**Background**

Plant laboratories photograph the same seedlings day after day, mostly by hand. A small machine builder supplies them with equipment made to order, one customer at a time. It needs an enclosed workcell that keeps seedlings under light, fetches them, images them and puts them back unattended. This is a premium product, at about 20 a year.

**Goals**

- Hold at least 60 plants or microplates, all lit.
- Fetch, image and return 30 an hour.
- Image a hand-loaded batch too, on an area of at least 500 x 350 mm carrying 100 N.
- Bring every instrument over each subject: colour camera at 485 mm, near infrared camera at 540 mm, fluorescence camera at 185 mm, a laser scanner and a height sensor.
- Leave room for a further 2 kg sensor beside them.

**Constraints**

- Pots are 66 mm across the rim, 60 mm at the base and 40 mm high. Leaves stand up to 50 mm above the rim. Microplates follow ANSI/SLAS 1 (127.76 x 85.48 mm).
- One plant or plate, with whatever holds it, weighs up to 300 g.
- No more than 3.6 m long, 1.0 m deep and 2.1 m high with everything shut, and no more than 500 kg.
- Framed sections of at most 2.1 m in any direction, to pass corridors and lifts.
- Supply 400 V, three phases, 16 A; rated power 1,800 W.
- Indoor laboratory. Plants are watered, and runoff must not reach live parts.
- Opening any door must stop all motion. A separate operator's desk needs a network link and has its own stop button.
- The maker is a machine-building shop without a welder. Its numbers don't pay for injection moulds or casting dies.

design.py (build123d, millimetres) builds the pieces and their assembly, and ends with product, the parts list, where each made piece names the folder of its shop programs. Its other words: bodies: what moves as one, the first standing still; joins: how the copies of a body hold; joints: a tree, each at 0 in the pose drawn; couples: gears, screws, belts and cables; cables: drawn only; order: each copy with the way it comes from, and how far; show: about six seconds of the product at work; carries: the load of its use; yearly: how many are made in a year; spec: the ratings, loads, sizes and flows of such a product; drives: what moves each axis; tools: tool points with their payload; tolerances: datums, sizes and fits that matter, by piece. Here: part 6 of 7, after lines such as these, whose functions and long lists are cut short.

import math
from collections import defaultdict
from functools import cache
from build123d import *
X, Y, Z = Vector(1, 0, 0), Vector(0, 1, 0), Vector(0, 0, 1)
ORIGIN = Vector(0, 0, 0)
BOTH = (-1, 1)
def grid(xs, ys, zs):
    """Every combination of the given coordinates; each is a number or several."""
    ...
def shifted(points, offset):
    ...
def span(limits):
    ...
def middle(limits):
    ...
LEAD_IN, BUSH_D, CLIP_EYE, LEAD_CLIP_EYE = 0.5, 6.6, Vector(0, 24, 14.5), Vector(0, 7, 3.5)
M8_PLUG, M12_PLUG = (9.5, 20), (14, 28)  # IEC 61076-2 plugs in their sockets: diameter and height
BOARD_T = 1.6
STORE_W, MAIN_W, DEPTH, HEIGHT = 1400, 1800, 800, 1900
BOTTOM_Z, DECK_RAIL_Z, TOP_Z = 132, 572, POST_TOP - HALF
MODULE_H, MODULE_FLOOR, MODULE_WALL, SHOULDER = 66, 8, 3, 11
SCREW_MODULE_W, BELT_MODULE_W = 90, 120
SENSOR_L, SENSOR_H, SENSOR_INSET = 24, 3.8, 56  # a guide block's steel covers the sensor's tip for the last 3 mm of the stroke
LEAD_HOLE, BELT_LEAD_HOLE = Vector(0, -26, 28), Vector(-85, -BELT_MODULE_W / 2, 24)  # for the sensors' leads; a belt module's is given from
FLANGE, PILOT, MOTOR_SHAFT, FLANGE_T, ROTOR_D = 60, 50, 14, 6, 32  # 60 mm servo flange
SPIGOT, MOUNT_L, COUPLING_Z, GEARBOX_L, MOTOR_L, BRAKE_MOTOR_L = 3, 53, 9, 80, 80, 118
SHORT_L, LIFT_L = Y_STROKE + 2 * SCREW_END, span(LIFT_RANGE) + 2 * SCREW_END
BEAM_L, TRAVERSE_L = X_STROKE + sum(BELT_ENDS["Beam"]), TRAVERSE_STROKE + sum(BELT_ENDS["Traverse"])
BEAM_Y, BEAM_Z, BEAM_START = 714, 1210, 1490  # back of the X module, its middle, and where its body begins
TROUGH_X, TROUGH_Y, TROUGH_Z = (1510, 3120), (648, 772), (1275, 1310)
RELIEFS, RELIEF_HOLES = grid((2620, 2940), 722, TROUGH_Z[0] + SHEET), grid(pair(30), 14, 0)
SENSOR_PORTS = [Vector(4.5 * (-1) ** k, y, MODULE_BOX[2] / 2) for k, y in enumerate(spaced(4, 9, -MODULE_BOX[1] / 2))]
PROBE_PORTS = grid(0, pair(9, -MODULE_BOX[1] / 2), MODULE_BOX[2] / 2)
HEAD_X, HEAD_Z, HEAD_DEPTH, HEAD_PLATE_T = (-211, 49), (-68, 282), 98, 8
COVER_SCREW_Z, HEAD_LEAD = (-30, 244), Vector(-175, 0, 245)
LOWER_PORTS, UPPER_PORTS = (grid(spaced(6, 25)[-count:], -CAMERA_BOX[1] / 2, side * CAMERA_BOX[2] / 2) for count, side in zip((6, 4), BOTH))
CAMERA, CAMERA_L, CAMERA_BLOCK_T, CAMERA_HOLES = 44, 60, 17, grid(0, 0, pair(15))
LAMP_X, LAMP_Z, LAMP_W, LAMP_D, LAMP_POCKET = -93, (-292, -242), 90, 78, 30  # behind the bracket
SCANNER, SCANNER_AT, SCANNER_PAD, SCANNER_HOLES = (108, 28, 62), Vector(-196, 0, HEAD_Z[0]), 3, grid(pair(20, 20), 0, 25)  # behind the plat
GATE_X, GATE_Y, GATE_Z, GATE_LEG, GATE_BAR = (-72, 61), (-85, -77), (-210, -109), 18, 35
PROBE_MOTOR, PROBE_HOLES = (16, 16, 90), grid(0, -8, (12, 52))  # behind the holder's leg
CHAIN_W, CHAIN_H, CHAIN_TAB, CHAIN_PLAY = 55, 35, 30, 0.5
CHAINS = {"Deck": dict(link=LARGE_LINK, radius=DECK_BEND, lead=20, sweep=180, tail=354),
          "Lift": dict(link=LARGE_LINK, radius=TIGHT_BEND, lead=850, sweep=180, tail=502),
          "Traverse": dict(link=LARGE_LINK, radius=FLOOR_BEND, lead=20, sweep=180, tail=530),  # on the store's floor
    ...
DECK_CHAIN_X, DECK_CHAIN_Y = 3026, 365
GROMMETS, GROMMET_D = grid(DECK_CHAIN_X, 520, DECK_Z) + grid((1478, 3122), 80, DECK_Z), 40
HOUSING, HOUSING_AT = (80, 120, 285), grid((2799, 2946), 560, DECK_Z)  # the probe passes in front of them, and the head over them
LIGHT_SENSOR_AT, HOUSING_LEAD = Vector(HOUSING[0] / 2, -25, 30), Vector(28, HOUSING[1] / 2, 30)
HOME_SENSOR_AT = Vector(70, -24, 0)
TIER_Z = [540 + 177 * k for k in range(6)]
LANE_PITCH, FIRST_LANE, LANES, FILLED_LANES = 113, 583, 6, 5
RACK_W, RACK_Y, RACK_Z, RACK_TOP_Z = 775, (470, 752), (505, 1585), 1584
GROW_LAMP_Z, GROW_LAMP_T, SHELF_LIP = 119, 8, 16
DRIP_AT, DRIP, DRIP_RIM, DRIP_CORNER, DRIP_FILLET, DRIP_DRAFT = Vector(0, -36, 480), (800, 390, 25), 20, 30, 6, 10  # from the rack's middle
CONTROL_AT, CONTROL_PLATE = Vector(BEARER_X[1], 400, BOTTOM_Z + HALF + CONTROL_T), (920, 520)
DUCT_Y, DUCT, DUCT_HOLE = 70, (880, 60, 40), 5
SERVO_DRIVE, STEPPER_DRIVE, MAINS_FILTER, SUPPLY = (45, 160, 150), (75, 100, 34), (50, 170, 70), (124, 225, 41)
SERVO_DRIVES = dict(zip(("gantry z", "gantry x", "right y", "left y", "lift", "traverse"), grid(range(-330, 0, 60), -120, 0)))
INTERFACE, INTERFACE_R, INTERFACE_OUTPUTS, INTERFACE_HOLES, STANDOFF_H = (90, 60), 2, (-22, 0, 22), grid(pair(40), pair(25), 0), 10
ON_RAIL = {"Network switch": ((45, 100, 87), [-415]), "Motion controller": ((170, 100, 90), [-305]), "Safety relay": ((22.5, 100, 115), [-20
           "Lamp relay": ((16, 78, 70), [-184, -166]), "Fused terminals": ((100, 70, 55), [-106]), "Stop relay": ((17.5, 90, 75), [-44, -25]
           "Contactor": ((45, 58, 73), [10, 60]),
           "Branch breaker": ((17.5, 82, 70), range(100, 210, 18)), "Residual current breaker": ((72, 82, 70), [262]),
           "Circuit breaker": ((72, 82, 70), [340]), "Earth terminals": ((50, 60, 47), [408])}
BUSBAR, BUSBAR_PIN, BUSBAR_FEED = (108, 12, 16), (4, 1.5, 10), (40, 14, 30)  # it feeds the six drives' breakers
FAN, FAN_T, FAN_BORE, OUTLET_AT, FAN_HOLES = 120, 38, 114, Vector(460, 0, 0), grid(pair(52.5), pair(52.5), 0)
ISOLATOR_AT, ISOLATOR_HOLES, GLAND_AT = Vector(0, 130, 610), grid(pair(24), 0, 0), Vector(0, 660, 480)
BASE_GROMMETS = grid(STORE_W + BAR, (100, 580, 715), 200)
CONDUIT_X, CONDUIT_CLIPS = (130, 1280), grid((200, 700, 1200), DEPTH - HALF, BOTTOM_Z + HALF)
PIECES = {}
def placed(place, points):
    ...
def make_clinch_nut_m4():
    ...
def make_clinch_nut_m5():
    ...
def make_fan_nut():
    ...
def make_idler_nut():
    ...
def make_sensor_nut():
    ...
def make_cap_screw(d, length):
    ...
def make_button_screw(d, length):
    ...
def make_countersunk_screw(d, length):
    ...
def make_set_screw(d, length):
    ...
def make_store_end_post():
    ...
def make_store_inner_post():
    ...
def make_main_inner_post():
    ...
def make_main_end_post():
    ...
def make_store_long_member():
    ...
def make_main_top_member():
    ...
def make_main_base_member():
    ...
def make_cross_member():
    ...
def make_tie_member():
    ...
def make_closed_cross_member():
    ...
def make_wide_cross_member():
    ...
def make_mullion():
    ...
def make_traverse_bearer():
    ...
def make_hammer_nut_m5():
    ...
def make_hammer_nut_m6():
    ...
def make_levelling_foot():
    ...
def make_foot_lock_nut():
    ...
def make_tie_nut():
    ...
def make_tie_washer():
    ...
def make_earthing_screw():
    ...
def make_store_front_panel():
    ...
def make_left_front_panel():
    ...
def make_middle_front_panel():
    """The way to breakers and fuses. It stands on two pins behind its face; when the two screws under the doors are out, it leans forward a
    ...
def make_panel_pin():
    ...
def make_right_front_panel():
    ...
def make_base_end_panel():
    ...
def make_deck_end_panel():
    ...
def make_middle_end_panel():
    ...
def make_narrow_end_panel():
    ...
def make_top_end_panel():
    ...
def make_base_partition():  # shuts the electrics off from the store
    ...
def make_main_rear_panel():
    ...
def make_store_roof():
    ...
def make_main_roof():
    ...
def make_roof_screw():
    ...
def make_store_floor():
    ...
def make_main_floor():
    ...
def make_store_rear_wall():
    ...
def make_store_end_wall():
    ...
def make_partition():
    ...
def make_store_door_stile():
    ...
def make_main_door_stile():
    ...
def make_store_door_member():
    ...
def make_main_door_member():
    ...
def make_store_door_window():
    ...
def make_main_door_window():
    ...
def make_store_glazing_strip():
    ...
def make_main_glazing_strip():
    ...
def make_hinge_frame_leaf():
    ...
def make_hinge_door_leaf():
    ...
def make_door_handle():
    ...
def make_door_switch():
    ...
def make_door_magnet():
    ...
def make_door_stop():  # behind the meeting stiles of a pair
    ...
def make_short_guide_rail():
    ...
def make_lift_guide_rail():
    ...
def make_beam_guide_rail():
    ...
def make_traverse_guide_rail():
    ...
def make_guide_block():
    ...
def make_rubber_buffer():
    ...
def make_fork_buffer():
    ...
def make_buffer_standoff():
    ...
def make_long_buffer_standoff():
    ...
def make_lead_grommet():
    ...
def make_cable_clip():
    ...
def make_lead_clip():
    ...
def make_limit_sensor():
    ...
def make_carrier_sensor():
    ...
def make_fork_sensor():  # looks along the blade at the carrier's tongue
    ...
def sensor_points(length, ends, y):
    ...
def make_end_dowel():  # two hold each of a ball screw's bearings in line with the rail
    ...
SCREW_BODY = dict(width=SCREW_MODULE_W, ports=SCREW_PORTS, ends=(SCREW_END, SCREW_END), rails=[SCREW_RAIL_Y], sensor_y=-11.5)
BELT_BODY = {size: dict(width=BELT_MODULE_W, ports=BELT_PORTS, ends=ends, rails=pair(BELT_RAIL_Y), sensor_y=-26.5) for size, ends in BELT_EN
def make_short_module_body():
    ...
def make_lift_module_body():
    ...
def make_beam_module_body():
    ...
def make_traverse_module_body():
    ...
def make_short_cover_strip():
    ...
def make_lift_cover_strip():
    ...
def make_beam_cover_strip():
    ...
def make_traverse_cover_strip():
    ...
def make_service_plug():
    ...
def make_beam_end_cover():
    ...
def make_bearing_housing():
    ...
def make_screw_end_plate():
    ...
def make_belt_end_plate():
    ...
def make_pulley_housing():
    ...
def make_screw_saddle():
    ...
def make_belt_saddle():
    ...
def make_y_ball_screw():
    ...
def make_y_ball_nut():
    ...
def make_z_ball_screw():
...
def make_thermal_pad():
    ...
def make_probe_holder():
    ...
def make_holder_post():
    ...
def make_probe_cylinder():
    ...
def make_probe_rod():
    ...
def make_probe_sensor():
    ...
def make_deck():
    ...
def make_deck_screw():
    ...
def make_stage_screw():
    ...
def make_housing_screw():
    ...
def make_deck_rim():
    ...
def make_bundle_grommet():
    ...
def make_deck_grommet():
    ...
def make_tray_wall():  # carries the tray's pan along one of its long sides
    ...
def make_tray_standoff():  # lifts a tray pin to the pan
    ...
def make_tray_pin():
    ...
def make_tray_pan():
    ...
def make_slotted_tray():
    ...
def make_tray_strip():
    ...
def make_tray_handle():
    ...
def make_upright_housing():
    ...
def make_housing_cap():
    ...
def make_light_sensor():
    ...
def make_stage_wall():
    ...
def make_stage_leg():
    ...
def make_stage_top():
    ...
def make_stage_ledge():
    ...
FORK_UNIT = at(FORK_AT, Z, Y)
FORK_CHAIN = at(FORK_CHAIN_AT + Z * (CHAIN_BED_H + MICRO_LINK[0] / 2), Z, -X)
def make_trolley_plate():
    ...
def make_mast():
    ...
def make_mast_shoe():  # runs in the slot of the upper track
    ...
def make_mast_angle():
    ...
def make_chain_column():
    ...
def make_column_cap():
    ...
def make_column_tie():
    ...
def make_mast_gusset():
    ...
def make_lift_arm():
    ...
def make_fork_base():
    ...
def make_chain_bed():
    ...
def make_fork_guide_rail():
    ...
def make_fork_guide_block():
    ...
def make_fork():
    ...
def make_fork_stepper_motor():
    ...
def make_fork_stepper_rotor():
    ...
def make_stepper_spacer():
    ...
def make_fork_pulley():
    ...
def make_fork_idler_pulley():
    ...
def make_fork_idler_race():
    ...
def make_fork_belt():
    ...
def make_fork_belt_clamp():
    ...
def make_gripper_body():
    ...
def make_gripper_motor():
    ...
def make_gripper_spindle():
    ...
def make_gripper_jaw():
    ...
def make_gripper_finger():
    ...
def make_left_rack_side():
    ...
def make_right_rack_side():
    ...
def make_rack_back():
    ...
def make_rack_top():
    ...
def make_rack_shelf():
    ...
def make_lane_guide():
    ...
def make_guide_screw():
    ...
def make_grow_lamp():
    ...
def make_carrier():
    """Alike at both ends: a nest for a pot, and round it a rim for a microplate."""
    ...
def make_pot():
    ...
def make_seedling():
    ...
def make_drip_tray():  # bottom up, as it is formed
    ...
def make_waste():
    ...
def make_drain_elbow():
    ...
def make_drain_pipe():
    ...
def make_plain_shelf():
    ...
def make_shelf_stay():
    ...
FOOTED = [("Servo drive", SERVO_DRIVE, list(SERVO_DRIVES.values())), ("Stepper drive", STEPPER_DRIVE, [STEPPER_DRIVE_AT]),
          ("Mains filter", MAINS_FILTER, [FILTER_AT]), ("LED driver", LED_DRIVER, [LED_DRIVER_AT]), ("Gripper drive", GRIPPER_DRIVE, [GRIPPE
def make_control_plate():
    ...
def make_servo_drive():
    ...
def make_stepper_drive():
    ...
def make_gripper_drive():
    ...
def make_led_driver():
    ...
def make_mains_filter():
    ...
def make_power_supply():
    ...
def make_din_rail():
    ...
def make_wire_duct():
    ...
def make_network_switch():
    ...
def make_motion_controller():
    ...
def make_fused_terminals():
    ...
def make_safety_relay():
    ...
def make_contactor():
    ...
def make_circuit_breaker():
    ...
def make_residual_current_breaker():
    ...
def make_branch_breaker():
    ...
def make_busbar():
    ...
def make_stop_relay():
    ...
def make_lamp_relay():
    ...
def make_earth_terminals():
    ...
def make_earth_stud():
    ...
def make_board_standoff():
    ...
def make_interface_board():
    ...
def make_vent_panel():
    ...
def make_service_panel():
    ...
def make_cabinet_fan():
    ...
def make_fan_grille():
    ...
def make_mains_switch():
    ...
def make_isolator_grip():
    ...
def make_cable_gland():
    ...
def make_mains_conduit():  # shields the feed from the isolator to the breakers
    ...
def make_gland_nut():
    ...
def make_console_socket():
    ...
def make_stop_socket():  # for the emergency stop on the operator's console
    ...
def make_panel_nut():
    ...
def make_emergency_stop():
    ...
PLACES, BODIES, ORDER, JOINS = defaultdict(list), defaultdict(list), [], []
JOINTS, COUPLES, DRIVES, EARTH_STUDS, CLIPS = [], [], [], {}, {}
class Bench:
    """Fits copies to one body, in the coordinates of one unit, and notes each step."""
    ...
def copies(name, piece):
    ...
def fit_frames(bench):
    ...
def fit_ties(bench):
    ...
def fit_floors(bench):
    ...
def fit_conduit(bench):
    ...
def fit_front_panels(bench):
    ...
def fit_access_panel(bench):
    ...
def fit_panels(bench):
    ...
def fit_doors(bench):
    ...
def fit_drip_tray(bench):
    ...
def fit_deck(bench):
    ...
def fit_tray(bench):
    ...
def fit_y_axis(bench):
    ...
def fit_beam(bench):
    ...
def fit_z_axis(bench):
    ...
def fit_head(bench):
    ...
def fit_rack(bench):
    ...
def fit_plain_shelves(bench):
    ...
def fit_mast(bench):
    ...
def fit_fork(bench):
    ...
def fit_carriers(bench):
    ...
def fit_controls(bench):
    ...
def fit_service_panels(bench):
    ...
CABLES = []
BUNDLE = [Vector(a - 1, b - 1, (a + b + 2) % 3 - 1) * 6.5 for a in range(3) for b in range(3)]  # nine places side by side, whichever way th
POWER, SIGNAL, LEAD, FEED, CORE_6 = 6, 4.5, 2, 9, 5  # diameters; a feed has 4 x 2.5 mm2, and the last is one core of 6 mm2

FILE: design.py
SHORT_RUN, GUIDED_RUN = 300, 130  # the shortest legs that lie straight: free, and in a gland or a short chain
MAINS, EARTH, SHEATH = "black rubber", "#7fb030 plastic", "#a9aaad plastic"


def lay(d, *route, finish=SHEATH, short=SHORT_RUN):
    """Rounds each corner of the route to five diameters; along a short leg, one bend runs into the next."""
    body, stations = "frame", []
    for item in route:
        if isinstance(item, str):
            body = item
        else:
            stations.append((body, Vector(item)))
    through, reach = [], 5 * d
    for k, ((first, a), (second, b)) in enumerate(zip(stations, stations[1:])):
        way, start, end = (b - a).normalized(), k == 0, k == len(stations) - 2
        straight = [(first, a if start else a + way * reach, way), (second, b if end else b - way * reach, way)]
        if start and end or (straight[1][1] - straight[0][1]).dot(way) > short:
            through += straight
        else:
            through.append(straight[0] if start else straight[1] if end else (second, (a + b) / 2, way))
    CABLES.append({"d": d, "finish": finish, "through": [[body, [round(v, 2) for v in p], [round(v, 3) for v in way]] for body, p, way in through]})


def on(copy, *points):
    """Points in a copy's own coordinates."""
    name, _, number = copy.partition("-")
    return placed(PLACES[name][int(number or 1) - 1], [Vector(p) for p in points])


def beside(k, *route):
    return [item if isinstance(item, str) else Vector(item) + BUNDLE[k] for item in route]


def terminal(copy, x=0, row=-1, rise=45):
    """From a device's terminal straight up; the rows count from the rear."""
    name = copy.partition("-")[0]
    if name in ON_RAIL:
        _, length, height = ON_RAIL[name][0]
        y, z = row * (length / 2 - 8), height - 15
    else:
        _, length, z = {"Power supply": SUPPLY, "Interface board": (*INTERFACE, BOARD_T), **{n: size for n, size, _ in FOOTED}}[name]
        y = row * length / 3
    return on(copy, (x, y, z), (x, y, z + rise))


def link(d, first, second, finish=SHEATH):
    """A bridge between two terminals on the control plate."""
    top = max(first[1].Z, second[1].Z)
    lay(d, first[0], *[Vector(p.X, p.Y, top) for p in (first[1], second[1])], second[0], finish=finish)


def ducted(start, k, side):
    """From a terminal into the duct, and out at its left or right end."""
    foot, top = start
    lane, x = CONTROL_AT + Vector(0, 12 * side - DUCT_Y, 20) + BUNDLE[k], top.X
    return [foot, top, Vector(x, lane.Y, top.Z), Vector(x, lane.Y, lane.Z), lane + X * side * 520]


def through_chain(name, place, lane, body=None, sweep=None):
    """In at the tab and out at the other end, which the body carries; the lanes lie in two layers, and a lone cable in the middle."""
    (width, *_), radius, lead, whole, tail = CHAINS[name].values()
    radius, across = (radius, ORIGIN) if lane is None else (radius + 6.5 * (lane % 2) - 3, Z * 6.5 * (lane // 2 - (width // 8 - 1) / 2))
    bend = [(-Y * radius / math.cos(math.radians(22.5))).rotate(Axis.Z, -a - 22.5) for a in range(0, sweep or whole, 45)]
    route = placed(place, shifted([Vector(lead + CHAIN_TAB + 25, -radius), *bend], across))
    beyond = placed(place, [Vector(-tail - (CHAIN_TAB if body else 0) - 30, -radius).rotate(Axis.Z, -whole) + across])
    return route if sweep else [*route, body, *beyond] if body else route + beyond


def servo_plug(copy, length, k):
    """The encoder's plug, then the winding's."""
    return on(copy, (FLANGE / 2 + 40, 0, 12 + 24 * k - length), (FLANGE / 2 + 12, 0, 12 + 24 * k - length))


def servo_cables(joint, side, first):
    """Encoder and power cable of a drive, as far as the duct's end; a brake's two cores lie in the power cable."""
    drive = f"Servo drive-{list(SERVO_DRIVES).index(joint) + 1}"
    return [(k, d, ducted(terminal(drive, 12 * k - 6, 1), first + k, side)) for k, d in enumerate((SIGNAL, POWER))]


def sensor_lead(copy, length, ends, sensor_y, width, **_):
    """One four-core lead from outside a module along its floor to the further limit sensor; the nearer one's branch is laid here."""
    floor, y = MODULE_FLOOR + SENSOR_H / 2, sensor_y + 14
    first, last = [grid(p.X + inward, (y, sensor_y + 4), floor) for p, inward in zip(sensor_points(length, ends, sensor_y), (9, -9))]
    if width == SCREW_MODULE_W:
        way_in = [LEAD_HOLE - X * 45, LEAD_HOLE - X * 7, LEAD_HOLE + X * 6, (6, y, LEAD_HOLE.Z), (6, y, floor)]
    else:
        hole, first, last = BELT_LEAD_HOLE + X * length, last, first
        way_in = [hole - Y * 22, hole + Y * 22, (hole.X, y, hole.Z), (hole.X - 8, y, floor)]
    lay(LEAD, next(body for body, names in BODIES.items() if copy in names), *on(copy, *first))
    return on(copy, *way_in, *last)


UP_CHAIN, UP_LEFT = ([p - Z * 400, p + Z * 50] for p in GROMMETS[:2])
FRONT_WAY, REAR_WAY = ([p + X * 110, p - X * 140, Vector(p.X - 260, p.Y, 130)] for p in BASE_GROMMETS[:2])  # to the store's floor


def lay_mains():
    cord = [*grid(-160, (GLAND_AT.Y + 300, GLAND_AT.Y), 12), *grid((-160, 100), GLAND_AT.Y, GLAND_AT.Z), (100, 530, GLAND_AT.Z), (30, 400, GLAND_AT.Z)]
    lay(12, *cord, *on("Mains switch", (18, 130, -30), (18, 35, -30)), finish=MAINS, short=GUIDED_RUN)
    for d, k, aside, copy, finish in ((FEED, 0, -Z * 3, "Circuit breaker", MAINS), (4, 5, Z * 6, "Earth terminals", EARTH)):
        conduit = on("Mains conduit", *grid(0, 0, (-70, span(CONDUIT_X) + 45)))
        way = [(30, 600, 400), conduit[0] + Z * 130, *conduit, *shifted([-X * 55, X * 110], BASE_GROMMETS[2])]
        lay(d, *on("Mains switch", (3 * k - 20, 35, -30), (3 * k - 20, 210, -30)), *shifted(way, aside), *terminal(copy, 15, 1, 70)[::-1], finish=finish)
    link(4, terminal("Earth terminals", 0), on(EARTH_STUDS["plate"], Z * 16, Z * 110), EARTH)
    link(4, terminal("Earth terminals", 9), on(EARTH_STUDS["main"], Z * 16, Z * 125), EARTH)
    lay(4, *ducted(terminal("Earth terminals", 18), 3, -1), *beside(3, *REAR_WAY[:2]), *on(EARTH_STUDS["store"], (-80, 0, 55), Z * 55, Z * 16), finish=EARTH)
    for x, rise, stud in ((-9, 103, "panel"), (-18, 300, "deck")):
        lay(4, *terminal("Earth terminals", x, rise=rise), *on(EARTH_STUDS[stud], Z * 70, Z * 16), finish=EARTH)
    lay(4, *terminal("Earth terminals", -9, 1, 330), *on(EARTH_STUDS["front"], Z * 330, Z * 16), finish=EARTH)  # long enough to stand the panel aside
    link(FEED, terminal("Circuit breaker"), terminal("Residual current breaker"), MAINS)
    link(FEED, terminal("Residual current breaker", row=1), terminal("Mains filter", row=1, rise=70), MAINS)
    link(FEED, terminal("Mains filter", row=0, rise=90), terminal("Contactor-2", 10), MAINS)
    link(FEED, terminal("Contactor-2", 10, 1, 65), terminal("Contactor-1", -10), MAINS)
    link(FEED, terminal("Contactor-1", 0, 1, 110), on("Busbar", Z * BUSBAR_FEED[2], Z * 75), MAINS)
    last = f"Branch breaker-{len(SERVO_DRIVES) + 1}"
    link(7.5, terminal("Mains filter", rise=110), terminal(last, row=1), MAINS)
    link(POWER, terminal(last), terminal("Power supply", 40, 1), MAINS)
    for k in range(1, len(SERVO_DRIVES) + 1):
        link(POWER, terminal(f"Branch breaker-{k}"), terminal(f"Servo drive-{k}", row=0, rise=130 - 10 * k), MAINS)


def lay_supply():
    for x, rise, finish in ((0, 45, "red plastic"), (-10, 60, "blue plastic")):
        link(CORE_6, terminal("Power supply", -40 - x, 1), terminal("Fused terminals", 44 + x, rise=rise + 25), finish)
    for k, (copy, x) in enumerate((("Network switch", 12), ("Motion controller", 70), ("Safety relay", 0), ("Lamp relay-1", 3), ("Lamp relay-2", 3))):
        link(SIGNAL, terminal("Fused terminals", 20 - 8 * k, 1), terminal(copy, x, 1, 90 - 14 * k))
    for d, x, load in ((SIGNAL, -4, terminal("Stepper drive", row=0, rise=270)), (POWER, 4, terminal("Interface board", -22, rise=130))):
        link(d, terminal("Fused terminals", 36 - x, 1), terminal("Stop relay-2", x, 1, 85 + 2 * x))
        link(d, terminal("Stop relay-2", x), terminal("Stop relay-1", x, 1))
        link(d, terminal("Stop relay-1", x), load)
    link(SIGNAL, terminal("Stepper drive", 9, 0, 60), terminal("Gripper drive", 6, 0, 60))  # behind the stop relays, like the fork
    link(3, terminal("Gripper drive", -6, 0, 75), terminal("Motion controller", 46))  # and on into the sensor junction box's cable, for the probe
    link(POWER, terminal("Interface board", INTERFACE_OUTPUTS[0], 1), terminal("LED driver"))
    to_store_fan = [*REAR_WAY, (400, 720, 130), (400, 720, 1640)]
    for k, (side, way) in enumerate(((-1, to_store_fan), (-1, []), (1, []))):
        for x, finish in ((0, "red plastic"), (3, "blue plastic")):
            lay(LEAD, *ducted(terminal("Fused terminals", 8 * k + x), 5 + x, side), *beside(5 + x, *way),
                *on(f"Cabinet fan-{k + 1}", (40 + x, 95, -20), (40 + x, FAN / 2, -20)), finish=finish)
    x, rear = LANE_PITCH * (LANES - 1) / 2, span(RACK_Y) / 2
    for k in range(len(TIER_Z)):
        drop = on(f"Grow lamp-{k + 1}", *grid(x, rear + 2.5, (-140, -120, -60)), *grid(x, rear - 9, (-20, 0)))
        if k:
            lay(4, *on(f"Grow lamp-{k}", (x, rear - 9, GROW_LAMP_T), (x, rear - 9, GROW_LAMP_T + 12)), *drop)
        else:
            behind_tray = [*grid(drop[0].X, DEPTH - 5, (230, DRIP_AT.Z - 22, DRIP_AT.Z + 8)), drop[0] - Z * 26]
            lay(4, *ducted(terminal("Lamp relay-1"), 7, -1), *beside(7, *REAR_WAY[:2]), *behind_tray, *drop[1:])


def lay_signals():
    link(SIGNAL, terminal("Motion controller", -70, 1), terminal("Network switch", 0, 1))
    lay(SIGNAL, *terminal("Network switch", -12, 1, 260), *on("Console socket", -Z * 70, -Z * 30))
    lay(SIGNAL, *terminal("Safety relay", 7, 1, 240), *on("Stop socket", -Z * 70, -Z * 30))
    link(SIGNAL, terminal("Motion controller", 78), terminal("Interface board", 18, rise=220))
    servos = [f"Servo drive-{k + 1}" for k in range(len(SERVO_DRIVES))]
    bus = ["Motion controller", "Gripper drive", "Stepper drive", *servos]
    for first, second in zip(bus, bus[1:]):
        link(SIGNAL, terminal(first, *((-78, -1, 60) if first == bus[0] else (5,))), terminal(second, -5))
    link(3, terminal("Safety relay", 10, rise=85), terminal(servos[0], -7, 0, 30))  # safe torque off, from drive to drive
    for first, second in zip(servos, servos[1:]):
        link(3, terminal(first, 7, 0, 30), terminal(second, -7, 0, 30))
    for x, joint in zip(INTERFACE_OUTPUTS[1:], ("lift", "gantry z")):
        link(3, terminal("Interface board", x, 1), terminal(f"Servo drive-{list(SERVO_DRIVES).index(joint) + 1}", 0, 1, 25))
    for k in (1, 2):
        link(3, terminal("Safety relay", 3 * k), terminal(f"Contactor-{k}", -20))
        link(3, terminal("Safety relay", 3 * k - 6, 1, 60), terminal(f"Stop relay-{k}", row=1))
        link(3, terminal("Motion controller", 55 + 4 * k, 1, 80), terminal(f"Lamp relay-{k}", -4, 1))
    link(3, terminal("Safety relay", -6, 1), terminal("Motion controller", 50, 1))
    store_floor = [*FRONT_WAY, (110, 75, 130)]
    lay(SIGNAL, *ducted(terminal("Safety relay", -8), 5, -1), *beside(5, *store_floor), (64, 47, 300), (64, 47, 1080), *on("Emergency stop", -Z * 66, -Z * 36))
    lay(SIGNAL, *ducted(terminal("Safety relay", -4), 6, -1), *beside(6, *store_floor), (48, 50, 300), (48, 50, TOP_Z), *on("Door switch-1", (-28, 10, 0)))
    under_ties = [(STORE_W + x, 50, TOP_Z - drop) for x, drop in ((-85, 0), (-55, 30), (55, 30), (85, 0))]
    for k, way in enumerate(([], under_ties, []), 1):
        lay(SIGNAL, *on(f"Door switch-{k}", (28, 10, 0)), *way, *on(f"Door switch-{k + 1}", (-28, 10, 0)))
    lay(LEAD, *ducted(terminal("Motion controller", -60), 4, -1), UP_LEFT[0] + Y * 12, *shifted([(0, 12, 22), (0, 35, 22), (0, 60, 2)], GROMMETS[1]),
        *on("Carrier sensor", (0, 125, -86), (125, 90, -86), (125, 0, -86), (125, 0, 6), (80, 0, 2), (12, 0, 2)))
    for k, centre in enumerate(HOUSING_AT):
        lay(LEAD, *ducted(terminal("Motion controller", 60 + 5 * k), 8, 1), *shifted([*UP_CHAIN, GROMMETS[0] + Vector(0, 110, 30)], Vector(3 * k, 14, 0)),
            *shifted([HOUSING_LEAD + Y * 50, HOUSING_LEAD - Y * 35, LIGHT_SENSOR_AT - X * 40, LIGHT_SENSOR_AT - X * 10], centre))


def lay_y_modules():
    for n, (name, side, grommet) in enumerate(zip(("left y", "right y"), BOTH, GROMMETS[1:]), 1):
        riser = [grommet - Z * 400, grommet + Z * 380]
        for k, d, start in servo_cables(name, side, 0):
            lay(d, *start, *beside(k, *riser), *on(f"Gantry servo motor-{n}", *[(FLANGE / 2 + 6, y, 12 + 24 * k - MOTOR_L) for y in (50, 10)]))
        lead = sensor_lead(f"Short module body-{n}", SHORT_L, **SCREW_BODY)
        lay(LEAD, *ducted(terminal("Motion controller", 6 * n - 60), 2, side), *beside(2, *riser), lead[0] - Z * 45, *lead)


def to_beam(k, lane):
    """Through the deck and its chain, and up behind the beam."""
    chain = through_chain("Deck", DECK_CHAIN, lane, "beam")
    return [*beside(k, *UP_CHAIN, UP_CHAIN[1] - Y * 50), *chain, Vector(chain[-1].X, chain[-1].Y, BEAM_Z - 90)]


def to_carriage(k, lane):
    """Into the trough's right end, through the strain reliefs and the carriage's chain, to the lower clip."""
    line, rear, end = RELIEFS[0] + Vector(0, -5, 18), TROUGH_Y[1] + 10, TROUGH_X[1] + 25
    chain, clip = through_chain("Carriage", CARRIAGE_CHAIN, lane, "carriage"), on(CLIPS["lower"], CLIP_EYE)[0]
    return [*to_beam(k, lane), *beside(k, (end, rear, BEAM_Z), (end, rear, line.Z), (end, line.Y, line.Z), line - X * 90), *chain,
            *beside(k, (chain[-1].X, clip.Y, clip.Z), clip + X * 38, clip - X * 38)]


def lay_beam():
    rear, under = TROUGH_Y[1] + 10, TROUGH_Z[0] - 14
    for k, d, start in servo_cables("gantry x", 1, 0):
        plug, bend = servo_plug("Gantry servo motor-3", MOTOR_L, k), through_chain("Beam", BEAM_CHAIN, 2 * k + 6, sweep=135)
        over = [(2950, rear, under), (1760, rear, under), (1725, rear, 1319), (1695, rear - 20, 1319), (1695, 705, 1316)]
        lay(d, *start, *to_beam(k, 6 + k), *shifted(over, Vector(7 * k, 7 * k, 0)), bend[0] - X * 45, *bend[1:], *grid(1495, (bend[0].Y, plug[0].Y), 1490), *plug)
    lead = sensor_lead("Beam module body-1", BEAM_L, **BELT_BODY["Beam"])
    lay(LEAD, *ducted(terminal("Motion controller", 40), 2, 1), *to_beam(2, 8), *grid(DECK_CHAIN_X - 36, (rear - 10, lead[0].Y), lead[0].Z), *lead)
    lay(4, *ducted(terminal("Earth terminals", -22), 2, 1), *to_beam(2, 10), *on(EARTH_STUDS["trough"], (0, 30, 55), Z * 55, Z * 16), finish=EARTH)

    clip = on(CLIPS["upper"], CLIP_EYE)[0]
    for k, d, start in servo_cables("gantry z", 1, 3):
        plug = servo_plug("Braked servo motor-2", BRAKE_MOTOR_L, k)
        lay(d, *start, *to_carriage(3 + k, k), *beside(3 + k, clip + Z * 140), (plug[0].X, clip.Y, plug[0].Z), *plug)


def plugged(copy, port, size, way=Z, reach=25):
    """Straight into the plug on a box's port."""
    return on(copy, port + way * (size[1] + reach), port + way * size[1])


def over_carriage(k, start):
    """From a terminal to the carriage, through its plate, and up through the short bend."""
    hole, bend = beside(k, CARRIAGE_AT + CARRIAGE_LEAD)[0], through_chain("Head", HEAD_CHAIN, k + 1)
    return [*ducted(start, k, 1), *to_carriage(k, k - 3), hole + Vector(55, 32, 0), hole + Y * 32, *grid(bend[0].X, bend[0].Y, (hole.Z, hole.Z + 70)), *bend[1:-1]]


def into_head(lane, top, wide=0):
    """Down into the Z chain, then flat on the back of the head's plate, clear of what the carriage bears, and through its grommet."""
    chain, z = through_chain("Z", Z_CHAIN, lane, "head"), 6 * (lane - 4)
    return [*grid(chain[0].X - wide, chain[0].Y, (top, top - 50)), chain[0], chain[0] - Z * 60, *chain[1:],
            *shifted([(-85, 5.5, z - 60), (-85, 5.5, z), (-35, 5.5, z), (-10, 5.5, z), (16, -23, z)], HEAD_AT + HEAD_LEAD)]


def lay_cameras():
    upper, lower = ([plugged("Camera junction box", p, M12_PLUG, way, reach) for p in ports] for ports, way, reach in ((UPPER_PORTS, Z, 35), (LOWER_PORTS, -Z, 15)))
    for k, d, start in ((6, SIGNAL, terminal("Network switch")), (7, POWER, terminal("LED driver", row=1)), (8, POWER, terminal("Fused terminals", -28))):
        trunk = over_carriage(k, start)
        lay(d, *trunk, *into_head(k - 2, trunk[-1].Z, 14), *upper[k - 5], short=GUIDED_RUN)
    for x, source in ((-34, terminal("Motion controller", 72)), (-39, terminal("Lamp relay-2"))):  # trigger and halogen lamp go on in the cameras' supply cable
        link(3, source, terminal("Fused terminals", x, rise=75))
    plug = [(0, -CAMERA / 2, CAMERA_L / 2 + rise) for rise in (35, 12)]
    for k, name in ((0, "Visible camera"), (2, "Infrared camera"), (5, "Halogen lamp")):
        lay(SIGNAL, "head", *lower[k][::-1], *on(name, *plug))
    scanner = on("Laser scanner", (76, -18, -32), (76, 22, -32), (76, 20, 25), (SCANNER[0] / 2, 17, 25))
    lamp = on("Lamp housing", *shifted([(-42, -28, 105), (0, -28, 70), (0, 0, 35)], LAMP_LEAD), LAMP_LEAD + Z * (LAMP_POCKET - THERMAL_PAD_T - span(LAMP_Z)))
    for k, d, x, low, end in ((1, SIGNAL, -156, -35, scanner), (3, SIGNAL, -109, -95, on("Fluorescence camera", *plug)), (4, POWER, -102, -85, lamp)):
        lay(d, "head", *lower[k][::-1], *shifted(grid(x, -16, (60, low + 30, low)), HEAD_AT), *end)  # between two spacers, and under the plate


def lay_probe():
    trunk = over_carriage(5, terminal("Motion controller", 50))
    sensor, supply, limits, feed = (plugged("Sensor junction box", p, M8_PLUG) for p in SENSOR_PORTS)
    motor, command = (plugged("Probe drive", p, M8_PLUG) for p in PROBE_PORTS)
    lay(SIGNAL, *trunk, supply[0] + Z * 20, supply[1])
    lay(LEAD, "carriage", limits[1], limits[0] + Z * 77, *sensor_lead("Short module body-3", SHORT_L, **SCREW_BODY))
    lay(3, "carriage", *feed[::-1], *command)
    cord = on("Probe cylinder", (-12, 0, 40), (-12, 0, 0))
    for lane, d, start, end in ((2, 3, motor, plugged("Probe cylinder", Z * PROBE_MOTOR[2], M8_PLUG)), (3, LEAD, sensor, cord)):
        way = into_head(lane, start[0].Z)
        down = grid(end[0].X, HEAD_AT.Y + middle(GATE_Y), (way[-1].Z, HEAD_AT.Z + HEAD_Z[0] + 15))
        lay(d, "carriage", *start[::-1], *way, *down, *end, short=GUIDED_RUN)
    lay(POWER, "head", cord[1], "probe", *on("Probe sensor", (-12, 0, 60), (-12, 0, 10), (-9.5, 0, -8)))


def to_trolley(k):
    return [*beside(k, *FRONT_WAY), *through_chain("Traverse", TRAVERSE_CHAIN, k + 2, "trolley")]


def to_arm(k):
    """Back behind the trolley's chain arm, up the lift's chain, and forward under the fork."""
    chain = through_chain("Lift", LIFT_CHAIN, k + 4, "lift arm")
    return [*to_trolley(k), *beside(k, (1292, 236, 256), (1240, 236, 256), (chain[0].X, 236, 256)), chain[0] + Z * 50, *chain[1:], *beside(k, (1290, 72, 620))]


def lay_handler():
    for k, d, start in servo_cables("traverse", -1, 0):
        lay(d, *start, *beside(k, *REAR_WAY, (250, 560, 130)), *servo_plug("Traverse servo motor", MOTOR_L - 16, k))
    lead = sensor_lead("Traverse module body-1", TRAVERSE_L, **BELT_BODY["Traverse"])
    lay(LEAD, *ducted(terminal("Motion controller", -40), 8, -1), *beside(8, *FRONT_WAY[:2]), lead[0] - Y * 98, *lead[1:])
    clip = on(CLIPS["trolley"], CLIP_EYE + X * 60, CLIP_EYE - X * 80)
    for k, d, start in servo_cables("lift", -1, 4):
        plug = servo_plug("Braked servo motor-1", BRAKE_MOTOR_L, k)
        lay(d, *start, *to_trolley(4 + k), *beside(4 + k, *clip), plug[0] + Y * 24, plug[1])
    lead = sensor_lead("Lift module body-1", LIFT_L, **SCREW_BODY)
    lay(LEAD, *ducted(terminal("Motion controller", -30), 6, -1), *to_trolley(6), *beside(6, *clip), lead[0] + Y * 70, *lead)
    lay(POWER, *ducted(terminal("Stepper drive", row=1, rise=80), 0, -1), *to_arm(0), *on("Fork stepper motor", (0, 90, 49), (0, 18, 49)))
    first, second, fixed = (on(f"Lead clip-{k}", *shifted([-X * 12, X * 12], LEAD_CLIP_EYE)) for k in (1, 2, 3))
    chain = through_chain("Fork", FORK_UNIT * FORK_CHAIN, None, "fork")
    lay(SIGNAL, *ducted(terminal("Gripper drive", row=1), 1, -1), *to_arm(1), fixed[0] - Y * 110, *fixed, chain[0] + Y * 35, chain[0] + Y * 60,
        *chain[1:-2], chain[-1] + Y * 190, "fork", chain[-1] + Y * 80, chain[-1] + Y * 36, chain[-1] + Vector(44, 36, -4), *first[::-1], first[0] + X * 45, *second,
        *on("Gripper motor", (-50, 50, 17), (-10, 50, 17)))
    link(LEAD, terminal("Motion controller", -12), terminal("Gripper drive", 12, 1))  # the fork's two sensors have cores in the gripper's cable
    lay(LEAD, "fork", *on("Gripper motor", (-10, 40, 17), (-50, 40, 17)), *on("Fork sensor", (-70, 25, 22), (-60, 0, 12), (-30, 0, 2), (-12, 0, 2)))
    lay(LEAD, "lift arm", fixed[0],
        *placed(FORK_UNIT, shifted([(20, 104, 20), (0, 104, -14), (-40, 80, -14), (-40, 0, -14), (-40, -20, -14), (-40, -20, 2), (-40, 0, 2), (-12, 0, 2)], HOME_SENSOR_AT)))


for fit in (fit_frames, fit_floors, fit_front_panels, fit_rack, fit_plain_shelves, fit_mast, fit_ties, fit_controls, fit_conduit, fit_drip_tray, fit_fork, fit_deck,
            fit_y_axis, fit_beam, fit_z_axis, fit_head, fit_panels, fit_service_panels, fit_access_panel, fit_tray, fit_carriers, fit_doors):
    fit(Bench())
for wire in (lay_mains, lay_supply, lay_signals, lay_y_modules, lay_beam, lay_cameras, lay_probe, lay_handler):
    wire()

if __name__ == "__main__":
    assembly = Compound(children=[
        *copies("Clinch nut M4", make_clinch_nut_m4()),  # Clinch nut M4
        *copies("Clinch nut M5", make_clinch_nut_m5()),  # Clinch nut M5
        *copies("Fan nut", make_fan_nut()),  # Fan nut
        *copies("Idler nut", make_idler_nut()),  # Idler nut
        *copies("Sensor nut", make_sensor_nut()),  # Sensor nut
        *copies("Store end post", make_store_end_post()),  # Store end post
        *copies("Store inner post", make_store_inner_post()),  # Store inner post
        *copies("Main inner post", make_main_inner_post()),  # Main inner post
        *copies("Main end post", make_main_end_post()),  # Main end post
        *copies("Store long member", make_store_long_member()),  # Store long member
        *copies("Main top member", make_main_top_member()),  # Main top member
        *copies("Main base member", make_main_base_member()),  # Main base member
        *copies("Cross member", make_cross_member()),  # Cross member
        *copies("Tie member", make_tie_member()),  # Tie member
        *copies("Closed cross member", make_closed_cross_member()),  # Closed cross member
        *copies("Wide cross member", make_wide_cross_member()),  # Wide cross member
        *copies("Mullion", make_mullion()),  # Mullion
        *copies("Traverse bearer", make_traverse_bearer()),  # Traverse bearer
        *copies("Hammer nut M5", make_hammer_nut_m5()),  # Hammer nut M5
        *copies("Hammer nut M6", make_hammer_nut_m6()),  # Hammer nut M6
        *copies("Levelling foot", make_levelling_foot()),  # Levelling foot
        *copies("Foot lock nut", make_foot_lock_nut()),  # Foot lock nut
        *copies("Tie nut", make_tie_nut()),  # Tie nut
        *copies("Tie washer", make_tie_washer()),  # Tie washer
        *copies("Earthing screw", make_earthing_screw()),  # Earthing screw
        *copies("Store front panel", make_store_front_panel()),  # Store front panel
        *copies("Left front panel", make_left_front_panel()),  # Left front panel
        *copies("Middle front panel", make_middle_front_panel()),  # Middle front panel
        *copies("Panel pin", make_panel_pin()),  # Panel pin
        *copies("Right front panel", make_right_front_panel()),  # Right front panel
        *copies("Base end panel", make_base_end_panel()),  # Base end panel
        *copies("Deck end panel", make_deck_end_panel()),  # Deck end panel
        *copies("Middle end panel", make_middle_end_panel()),  # Middle end panel
        *copies("Narrow end panel", make_narrow_end_panel()),  # Narrow end panel
        *copies("Top end panel", make_top_end_panel()),  # Top end panel
        *copies("Base partition", make_base_partition()),  # Base partition
        *copies("Main rear panel", make_main_rear_panel()),  # Main rear panel
        *copies("Store roof", make_store_roof()),  # Store roof
        *copies("Main roof", make_main_roof()),  # Main roof
        *copies("Roof screw", make_roof_screw()),  # Roof screw
        *copies("Store floor", make_store_floor()),  # Store floor
        *copies("Main floor", make_main_floor()),  # Main floor
        *copies("Store rear wall", make_store_rear_wall()),  # Store rear wall
        *copies("Store end wall", make_store_end_wall()),  # Store end wall
        *copies("Partition", make_partition()),  # Partition
        *copies("Store door stile", make_store_door_stile()),  # Store door stile
        *copies("Main door stile", make_main_door_stile()),  # Main door stile
        *copies("Store door member", make_store_door_member()),  # Store door member
        *copies("Main door member", make_main_door_member()),  # Main door member
        *copies("Store door window", make_store_door_window()),  # Store door window
        *copies("Main door window", make_main_door_window()),  # Main door window
        *copies("Store glazing strip", make_store_glazing_strip()),  # Store glazing strip
        *copies("Main glazing strip", make_main_glazing_strip()),  # Main glazing strip
        *copies("Hinge frame leaf", make_hinge_frame_leaf()),  # Hinge frame leaf
        *copies("Hinge door leaf", make_hinge_door_leaf()),  # Hinge door leaf
        *copies("Door handle", make_door_handle()),  # Door handle
        *copies("Door switch", make_door_switch()),  # Door switch
        *copies("Door magnet", make_door_magnet()),  # Door magnet
        *copies("Door stop", make_door_stop()),  # Door stop
        *copies("Short guide rail", make_short_guide_rail()),  # Short guide rail
        *copies("Lift guide rail", make_lift_guide_rail()),  # Lift guide rail
        *copies("Beam guide rail", make_beam_guide_rail()),  # Beam guide rail
        *copies("Traverse guide rail", make_traverse_guide_rail()),  # Traverse guide rail
        *copies("Guide block", make_guide_block()),  # Guide block

        *copies("Rubber buffer", make_rubber_buffer()),  # Rubber buffer
        *copies("Fork buffer", make_fork_buffer()),  # Fork buffer
        *copies("Buffer standoff", make_buffer_standoff()),  # Buffer standoff
        *copies("Long buffer standoff", make_long_buffer_standoff()),  # Long buffer standoff
        *copies("Lead grommet", make_lead_grommet()),  # Lead grommet
        *copies("Cable clip", make_cable_clip()),  # Cable clip
        *copies("Lead clip", make_lead_clip()),  # Lead clip
        *copies("Limit sensor", make_limit_sensor()),  # Limit sensor
        *copies("Carrier sensor", make_carrier_sensor()),  # Carrier sensor
        *copies("Fork sensor", make_fork_sensor()),  # Fork sensor
        *copies("End dowel", make_end_dowel()),  # End dowel
        *copies("Short module body", make_short_module_body()),  # Short module body
        *copies("Lift module body", make_lift_module_body()),  # Lift module body
        *copies("Beam module body", make_beam_module_body()),  # Beam module body
        *copies("Traverse module body", make_traverse_module_body()),  # Traverse module body
        *copies("Short cover strip", make_short_cover_strip()),  # Short cover strip
        *copies("Lift cover strip", make_lift_cover_strip()),  # Lift cover strip
        *copies("Beam cover strip", make_beam_cover_strip()),  # Beam cover strip
        *copies("Traverse cover strip", make_traverse_cover_strip()),  # Traverse cover strip
        *copies("Service plug", make_service_plug()),  # Service plug
        *copies("Beam end cover", make_beam_end_cover()),  # Beam end cover
        *copies("Bearing housing", make_bearing_housing()),  # Bearing housing
        *copies("Screw end plate", make_screw_end_plate()),  # Screw end plate
        *copies("Belt end plate", make_belt_end_plate()),  # Belt end plate
        *copies("Pulley housing", make_pulley_housing()),  # Pulley housing
        *copies("Screw saddle", make_screw_saddle()),  # Screw saddle
        *copies("Belt saddle", make_belt_saddle()),  # Belt saddle
        *copies("Y ball screw", make_y_ball_screw()),  # Y ball screw
        *copies("Y ball nut", make_y_ball_nut()),  # Y ball nut
        *copies("Z ball screw", make_z_ball_screw()),  # Z ball screw
        *copies("Z ball nut", make_z_ball_nut()),  # Z ball nut
        *copies("Lift ball screw", make_lift_ball_screw()),  # Lift ball screw
        *copies("Lift ball nut", make_lift_ball_nut()),  # Lift ball nut
        *copies("Fixed bearing inner ring", make_fixed_bearing_inner_ring()),  # Fixed bearing inner ring
        *copies("Fixed bearing outer ring", make_fixed_bearing_outer_ring()),  # Fixed bearing outer ring
        *copies("Floating bearing inner ring", make_floating_bearing_inner_ring()),  # Floating bearing inner ring
        *copies("Floating bearing outer ring", make_floating_bearing_outer_ring()),  # Floating bearing outer ring
        *copies("Bearing retainer", make_bearing_retainer()),  # Bearing retainer
        *copies("Bearing lock nut", make_bearing_lock_nut()),  # Bearing lock nut
        *copies("Circlip", make_circlip()),  # Circlip
        *copies("Pulley shaft", make_pulley_shaft()),  # Pulley shaft
        *copies("Parallel key", make_parallel_key()),  # Parallel key
        *copies("Motor mount", make_motor_mount()),  # Motor mount
        *copies("Shaft coupling", make_shaft_coupling()),  # Shaft coupling
        *copies("Gantry servo motor", make_gantry_servo_motor()),  # Gantry servo motor
        *copies("Gantry servo rotor", make_gantry_servo_rotor()),  # Gantry servo rotor
        *copies("Traverse servo motor", make_traverse_servo_motor()),  # Traverse servo motor
        *copies("Traverse servo rotor", make_traverse_servo_rotor()),  # Traverse servo rotor
        *copies("Braked servo motor", make_braked_servo_motor()),  # Braked servo motor
        *copies("Braked servo rotor", make_braked_servo_rotor()),  # Braked servo rotor
        *copies("Gearbox case", make_gearbox_case()),  # Gearbox case
        *copies("Gearbox output shaft", make_gearbox_output_shaft()),  # Gearbox output shaft
        *copies("Gearbox clamp hub", make_gearbox_clamp_hub()),  # Gearbox clamp hub
        *copies("Motor through screw", make_motor_through_screw()),  # Motor through screw
        *copies("Drive pulley", make_drive_pulley()),  # Drive pulley
        *copies("Idler pulley", make_idler_pulley()),  # Idler pulley
        *copies("Idler inner race", make_idler_inner_race()),  # Idler inner race
        *copies("Idler pin", make_idler_pin()),  # Idler pin
        *copies("Idler yoke", make_idler_yoke()),  # Idler yoke
        *copies("Beam belt", make_beam_belt()),  # Beam belt
        *copies("Traverse belt", make_traverse_belt()),  # Traverse belt
        *copies("Belt clamp", make_belt_clamp()),  # Belt clamp
        *copies("Deck cable chain", make_deck_cable_chain()),  # Deck cable chain
        *copies("Lift cable chain", make_lift_cable_chain()),  # Lift cable chain
        *copies("Traverse cable chain", make_traverse_cable_chain()),  # Traverse cable chain
        *copies("Carriage cable chain", make_carriage_cable_chain()),  # Carriage cable chain
        *copies("Z cable chain", make_z_cable_chain()),  # Z cable chain
        *copies("Fork cable chain", make_fork_cable_chain()),  # Fork cable chain
        *copies("Beam cable chain", make_beam_cable_chain()),  # Beam cable chain
        *copies("Head cable chain", make_head_cable_chain()),  # Head cable chain
        *copies("Mast cable chain", make_mast_cable_chain()),  # Mast cable chain
        *copies("Large chain end", make_large_chain_end()),  # Large chain end
        *copies("Small chain end", make_small_chain_end()),  # Small chain end
        *copies("Micro chain end", make_micro_chain_end()),  # Micro chain end
        *copies("Deck chain arm", make_deck_chain_arm()),  # Deck chain arm
        *copies("Lift chain arm", make_lift_chain_arm()),  # Lift chain arm
        *copies("Traverse chain arm", make_traverse_chain_arm()),  # Traverse chain arm
        *copies("Carriage chain arm", make_carriage_chain_arm()),  # Carriage chain arm
        *copies("Z chain arm", make_z_chain_arm()),  # Z chain arm
        *copies("Angle bracket", make_angle_bracket()),  # Angle bracket
        *copies("Gantry bracket", make_gantry_bracket()),  # Gantry bracket
        *copies("Beam foot", make_beam_foot()),  # Beam foot
        *copies("Beam profile", make_beam_profile()),  # Beam profile
        *copies("Y motor hood", make_y_motor_hood()),  # Y motor hood
        *copies("Hood end cap", make_hood_end_cap()),  # Hood end cap
        *copies("X motor hood", make_x_motor_hood()),  # X motor hood
        *copies("Cable trough", make_cable_trough()),  # Cable trough
        *copies("Trough spacer", make_trough_spacer()),  # Trough spacer
        *copies("Strain relief", make_strain_relief()),  # Strain relief
        *copies("Carriage plate", make_carriage_plate()),  # Carriage plate
        *copies("Sensor junction box", make_sensor_junction_box()),  # Sensor junction box
        *copies("Probe drive", make_probe_drive()),  # Probe drive
        *copies("Camera junction box", make_camera_junction_box()),  # Camera junction box
        *copies("Head plate", make_head_plate()),  # Head plate
        *copies("Head cover", make_head_cover()),  # Head cover
        *copies("Head bracket", make_head_bracket()),  # Head bracket
        *copies("Camera spacer", make_camera_spacer()),  # Camera spacer
        *copies("Visible camera", make_visible_camera()),  # Visible camera
        *copies("Infrared camera", make_infrared_camera()),  # Infrared camera
        *copies("Fluorescence camera", make_fluorescence_camera()),  # Fluorescence camera
        *copies("Halogen lamp", make_halogen_lamp()),  # Halogen lamp
        *copies("Laser scanner", make_laser_scanner()),  # Laser scanner
        *copies("Lamp housing", make_lamp_housing()),  # Lamp housing
        *copies("LED array board", make_led_array_board()),  # LED array board
        *copies("Thermal pad", make_thermal_pad()),  # Thermal pad
        *copies("Reflector", make_reflector()),  # Reflector
        *copies("Probe holder", make_probe_holder()),  # Probe holder
        *copies("Holder post", make_holder_post()),  # Holder post
        *copies("Probe cylinder", make_probe_cylinder()),  # Probe cylinder
        *copies("Probe rod", make_probe_rod()),  # Probe rod
        *copies("Probe sensor", make_probe_sensor()),  # Probe sensor
        *copies("Deck", make_deck()),  # Deck
        *copies("Deck screw", make_deck_screw()),  # Deck screw
        *copies("Stage screw", make_stage_screw()),  # Stage screw
        *copies("Housing screw", make_housing_screw()),  # Housing screw
        *copies("Deck rim", make_deck_rim()),  # Deck rim
        *copies("Bundle grommet", make_bundle_grommet()),  # Bundle grommet
        *copies("Deck grommet", make_deck_grommet()),  # Deck grommet
        *copies("Tray wall", make_tray_wall()),  # Tray wall
        *copies("Tray standoff", make_tray_standoff()),  # Tray standoff
        *copies("Tray pin", make_tray_pin()),  # Tray pin
        *copies("Tray pan", make_tray_pan()),  # Tray pan
        *copies("Slotted tray", make_slotted_tray()),  # Slotted tray
        *copies("Tray strip", make_tray_strip()),  # Tray strip
        *copies("Tray handle", make_tray_handle()),  # Tray handle
        *copies("Upright housing", make_upright_housing()),  # Upright housing
        *copies("Housing cap", make_housing_cap()),  # Housing cap
        *copies("Light sensor", make_light_sensor()),  # Light sensor
        *copies("Stage wall", make_stage_wall()),  # Stage wall
        *copies("Stage leg", make_stage_leg()),  # Stage leg
        *copies("Stage top", make_stage_top()),  # Stage top
        *copies("Stage ledge", make_stage_ledge()),  # Stage ledge
        *copies("Trolley plate", make_trolley_plate()),  # Trolley plate
        *copies("Mast", make_mast()),  # Mast
        *copies("Mast shoe", make_mast_shoe()),  # Mast shoe
        *copies("Mast angle", make_mast_angle()),  # Mast angle
        *copies("Chain column", make_chain_column()),  # Chain column
        *copies("Column cap", make_column_cap()),  # Column cap
        *copies("Column tie", make_column_tie()),  # Column tie
        *copies("Mast gusset", make_mast_gusset()),  # Mast gusset
        *copies("Lift arm", make_lift_arm()),  # Lift arm
        *copies("Fork base", make_fork_base()),  # Fork base
        *copies("Chain bed", make_chain_bed()),  # Chain bed
        *copies("Fork guide rail", make_fork_guide_rail()),  # Fork guide rail
        *copies("Fork guide block", make_fork_guide_block()),  # Fork guide block
        *copies("Fork", make_fork()),  # Fork
        *copies("Fork stepper motor", make_fork_stepper_motor()),  # Fork stepper motor
        *copies("Fork stepper rotor", make_fork_stepper_rotor()),  # Fork stepper rotor
        *copies("Stepper spacer", make_stepper_spacer()),  # Stepper spacer
        *copies("Fork pulley", make_fork_pulley()),  # Fork pulley
        *copies("Fork idler pulley", make_fork_idler_pulley()),  # Fork idler pulley
        *copies("Fork idler race", make_fork_idler_race()),  # Fork idler race
        *copies("Fork belt", make_fork_belt()),  # Fork belt
        *copies("Fork belt clamp", make_fork_belt_clamp()),  # Fork belt clamp
        *copies("Gripper body", make_gripper_body()),  # Gripper body
        *copies("Gripper motor", make_gripper_motor()),  # Gripper motor
        *copies("Gripper spindle", make_gripper_spindle()),  # Gripper spindle
        *copies("Gripper jaw", make_gripper_jaw()),  # Gripper jaw
        *copies("Gripper finger", make_gripper_finger()),  # Gripper finger
        *copies("Left rack side", make_left_rack_side()),  # Left rack side
        *copies("Right rack side", make_right_rack_side()),  # Right rack side
        *copies("Rack back", make_rack_back()),  # Rack back
        *copies("Rack top", make_rack_top()),  # Rack top
        *copies("Rack shelf", make_rack_shelf()),  # Rack shelf
        *copies("Lane guide", make_lane_guide()),  # Lane guide
        *copies("Guide screw", make_guide_screw()),  # Guide screw
        *copies("Grow lamp", make_grow_lamp()),  # Grow lamp
        *copies("Carrier", make_carrier()),  # Carrier
        *copies("Pot", make_pot()),  # Pot
        *copies("Seedling", make_seedling()),  # Seedling
        *copies("Drip tray", make_drip_tray()),  # Drip tray
        *copies("Waste", make_waste()),  # Waste
        *copies("Drain elbow", make_drain_elbow()),  # Drain elbow
        *copies("Drain pipe", make_drain_pipe()),  # Drain pipe
        *copies("Plain shelf", make_plain_shelf()),  # Plain shelf
        *copies("Shelf stay", make_shelf_stay()),  # Shelf stay
        *copies("Control plate", make_control_plate()),  # Control plate
        *copies("Servo drive", make_servo_drive()),  # Servo drive
        *copies("Stepper drive", make_stepper_drive()),  # Stepper drive
        *copies("Gripper drive", make_gripper_drive()),  # Gripper drive
        *copies("LED driver", make_led_driver()),  # LED driver
        *copies("Mains filter", make_mains_filter()),  # Mains filter
        *copies("Power supply", make_power_supply()),  # Power supply
        *copies("DIN rail", make_din_rail()),  # DIN rail
        *copies("Wire duct", make_wire_duct()),  # Wire duct
        *copies("Network switch", make_network_switch()),  # Network switch
        *copies("Motion controller", make_motion_controller()),  # Motion controller
        *copies("Fused terminals", make_fused_terminals()),  # Fused terminals
        *copies("Safety relay", make_safety_relay()),  # Safety relay
        *copies("Contactor", make_contactor()),  # Contactor
        *copies("Circuit breaker", make_circuit_breaker()),  # Circuit breaker
        *copies("Residual current breaker", make_residual_current_breaker()),  # Residual current breaker
        *copies("Branch breaker", make_branch_breaker()),  # Branch breaker
        *copies("Busbar", make_busbar()),  # Busbar
        *copies("Stop relay", make_stop_relay()),  # Stop relay
        *copies("Lamp relay", make_lamp_relay()),  # Lamp relay
        *copies("Earth terminals", make_earth_terminals()),  # Earth terminals
        *copies("Earth stud", make_earth_stud()),  # Earth stud
        *copies("Board standoff", make_board_standoff()),  # Board standoff
        *copies("Interface board", make_interface_board()),  # Interface board
        *copies("Vent panel", make_vent_panel()),  # Vent panel
        *copies("Service panel", make_service_panel()),  # Service panel
        *copies("Cabinet fan", make_cabinet_fan()),  # Cabinet fan
        *copies("Fan grille", make_fan_grille()),  # Fan grille
        *copies("Mains switch", make_mains_switch()),  # Mains switch
        *copies("Isolator grip", make_isolator_grip()),  # Isolator grip
        *copies("Cable gland", make_cable_gland()),  # Cable gland
        *copies("Mains conduit", make_mains_conduit()),  # Mains conduit
        *copies("Gland nut", make_gland_nut()),  # Gland nut
        *copies("Console socket", make_console_socket()),  # Console socket
        *copies("Stop socket", make_stop_socket()),  # Stop socket
        *copies("Panel nut", make_panel_nut()),  # Panel nut
        *copies("Emergency stop", make_emergency_stop()),  # Emergency stop
        *copies("Button screw M3x6", make_button_screw(3, 6)),  # Button screw M3x6
        *copies("Button screw M3x8", make_button_screw(3, 8)),  # Button screw M3x8
        *copies("Button screw M3x12", make_button_screw(3, 12)),  # Button screw M3x12
        *copies("Button screw M4x8", make_button_screw(4, 8)),  # Button screw M4x8
        *copies("Button screw M4x10", make_button_screw(4, 10)),  # Button screw M4x10
        *copies("Button screw M4x12", make_button_screw(4, 12)),  # Button screw M4x12
        *copies("Button screw M4x16", make_button_screw(4, 16)),  # Button screw M4x16
        *copies("Button screw M5x8", make_button_screw(5, 8)),  # Button screw M5x8
        *copies("Button screw M5x10", make_button_screw(5, 10)),  # Button screw M5x10
        *copies("Button screw M5x12", make_button_screw(5, 12)),  # Button screw M5x12
        *copies("Button screw M5x16", make_button_screw(5, 16)),  # Button screw M5x16
        *copies("Button screw M5x20", make_button_screw(5, 20)),  # Button screw M5x20
        *copies("Button screw M5x25", make_button_screw(5, 25)),  # Button screw M5x25
        *copies("Button screw M8x20", make_button_screw(8, 20)),  # Button screw M8x20
        *copies("Cap screw M3x8", make_cap_screw(3, 8)),  # Cap screw M3x8
        *copies("Cap screw M4x10", make_cap_screw(4, 10)),  # Cap screw M4x10
        *copies("Cap screw M4x12", make_cap_screw(4, 12)),  # Cap screw M4x12
        *copies("Cap screw M4x16", make_cap_screw(4, 16)),  # Cap screw M4x16
        *copies("Cap screw M4x20", make_cap_screw(4, 20)),  # Cap screw M4x20
        *copies("Cap screw M4x35", make_cap_screw(4, 35)),  # Cap screw M4x35
        *copies("Cap screw M4x50", make_cap_screw(4, 50)),  # Cap screw M4x50
        *copies("Cap screw M4x80", make_cap_screw(4, 80)),  # Cap screw M4x80
        *copies("Cap screw M5x12", make_cap_screw(5, 12)),  # Cap screw M5x12
        *copies("Cap screw M5x16", make_cap_screw(5, 16)),  # Cap screw M5x16
        *copies("Cap screw M5x20", make_cap_screw(5, 20)),  # Cap screw M5x20
        *copies("Cap screw M5x30", make_cap_screw(5, 30)),  # Cap screw M5x30
        *copies("Cap screw M5x35", make_cap_screw(5, 35)),  # Cap screw M5x35
        *copies("Cap screw M5x70", make_cap_screw(5, 70)),  # Cap screw M5x70
        *copies("Cap screw M6x25", make_cap_screw(6, 25)),  # Cap screw M6x25
        *copies("Cap screw M6x35", make_cap_screw(6, 35)),  # Cap screw M6x35
        *copies("Cap screw M6x40", make_cap_screw(6, 40)),  # Cap screw M6x40
        *copies("Cap screw M8x12", make_cap_screw(8, 12)),  # Cap screw M8x12
        *copies("Cap screw M8x100", make_cap_screw(8, 100)),  # Cap screw M8x100
        *copies("Countersunk screw M3x8", make_countersunk_screw(3, 8)),  # Countersunk screw M3x8
        *copies("Countersunk screw M3x10", make_countersunk_screw(3, 10)),  # Countersunk screw M3x10
        *copies("Countersunk screw M3x16", make_countersunk_screw(3, 16)),  # Countersunk screw M3x16
        *copies("Countersunk screw M3x35", make_countersunk_screw(3, 35)),  # Countersunk screw M3x35
        *copies("Countersunk screw M4x12", make_countersunk_screw(4, 12)),  # Countersunk screw M4x12
        *copies("Countersunk screw M4x16", make_countersunk_screw(4, 16)),  # Countersunk screw M4x16
        *copies("Countersunk screw M4x20", make_countersunk_screw(4, 20)),  # Countersunk screw M4x20
        *copies("Countersunk screw M4x30", make_countersunk_screw(4, 30)),  # Countersunk screw M4x30
        *copies("Countersunk screw M5x16", make_countersunk_screw(5, 16)),  # Countersunk screw M5x16
        *copies("Countersunk screw M5x50", make_countersunk_screw(5, 50)),  # Countersunk screw M5x50
        *copies("Countersunk screw M8x25", make_countersunk_screw(8, 25)),  # Countersunk screw M8x25
        *copies("Countersunk screw M8x30", make_countersunk_screw(8, 30)),  # Countersunk screw M8x30
        *copies("Set screw M3x5", make_set_screw(3, 5)),  # Set screw M3x5
        *copies("Set screw M4x5", make_set_screw(4, 5)),  # Set screw M4x5
        *copies("Set screw M4x20", make_set_screw(4, 20)),  # Set screw M4x20
    ])

product = {
    "name": "Seedling imaging workcell with gantry and rack handler",
    "yearly": 20,
    "pieces": PIECES,
    "bodies": BODIES,
    "joins": JOINS,
    "joints": JOINTS,
    "couples": COUPLES,
    "drives": DRIVES,
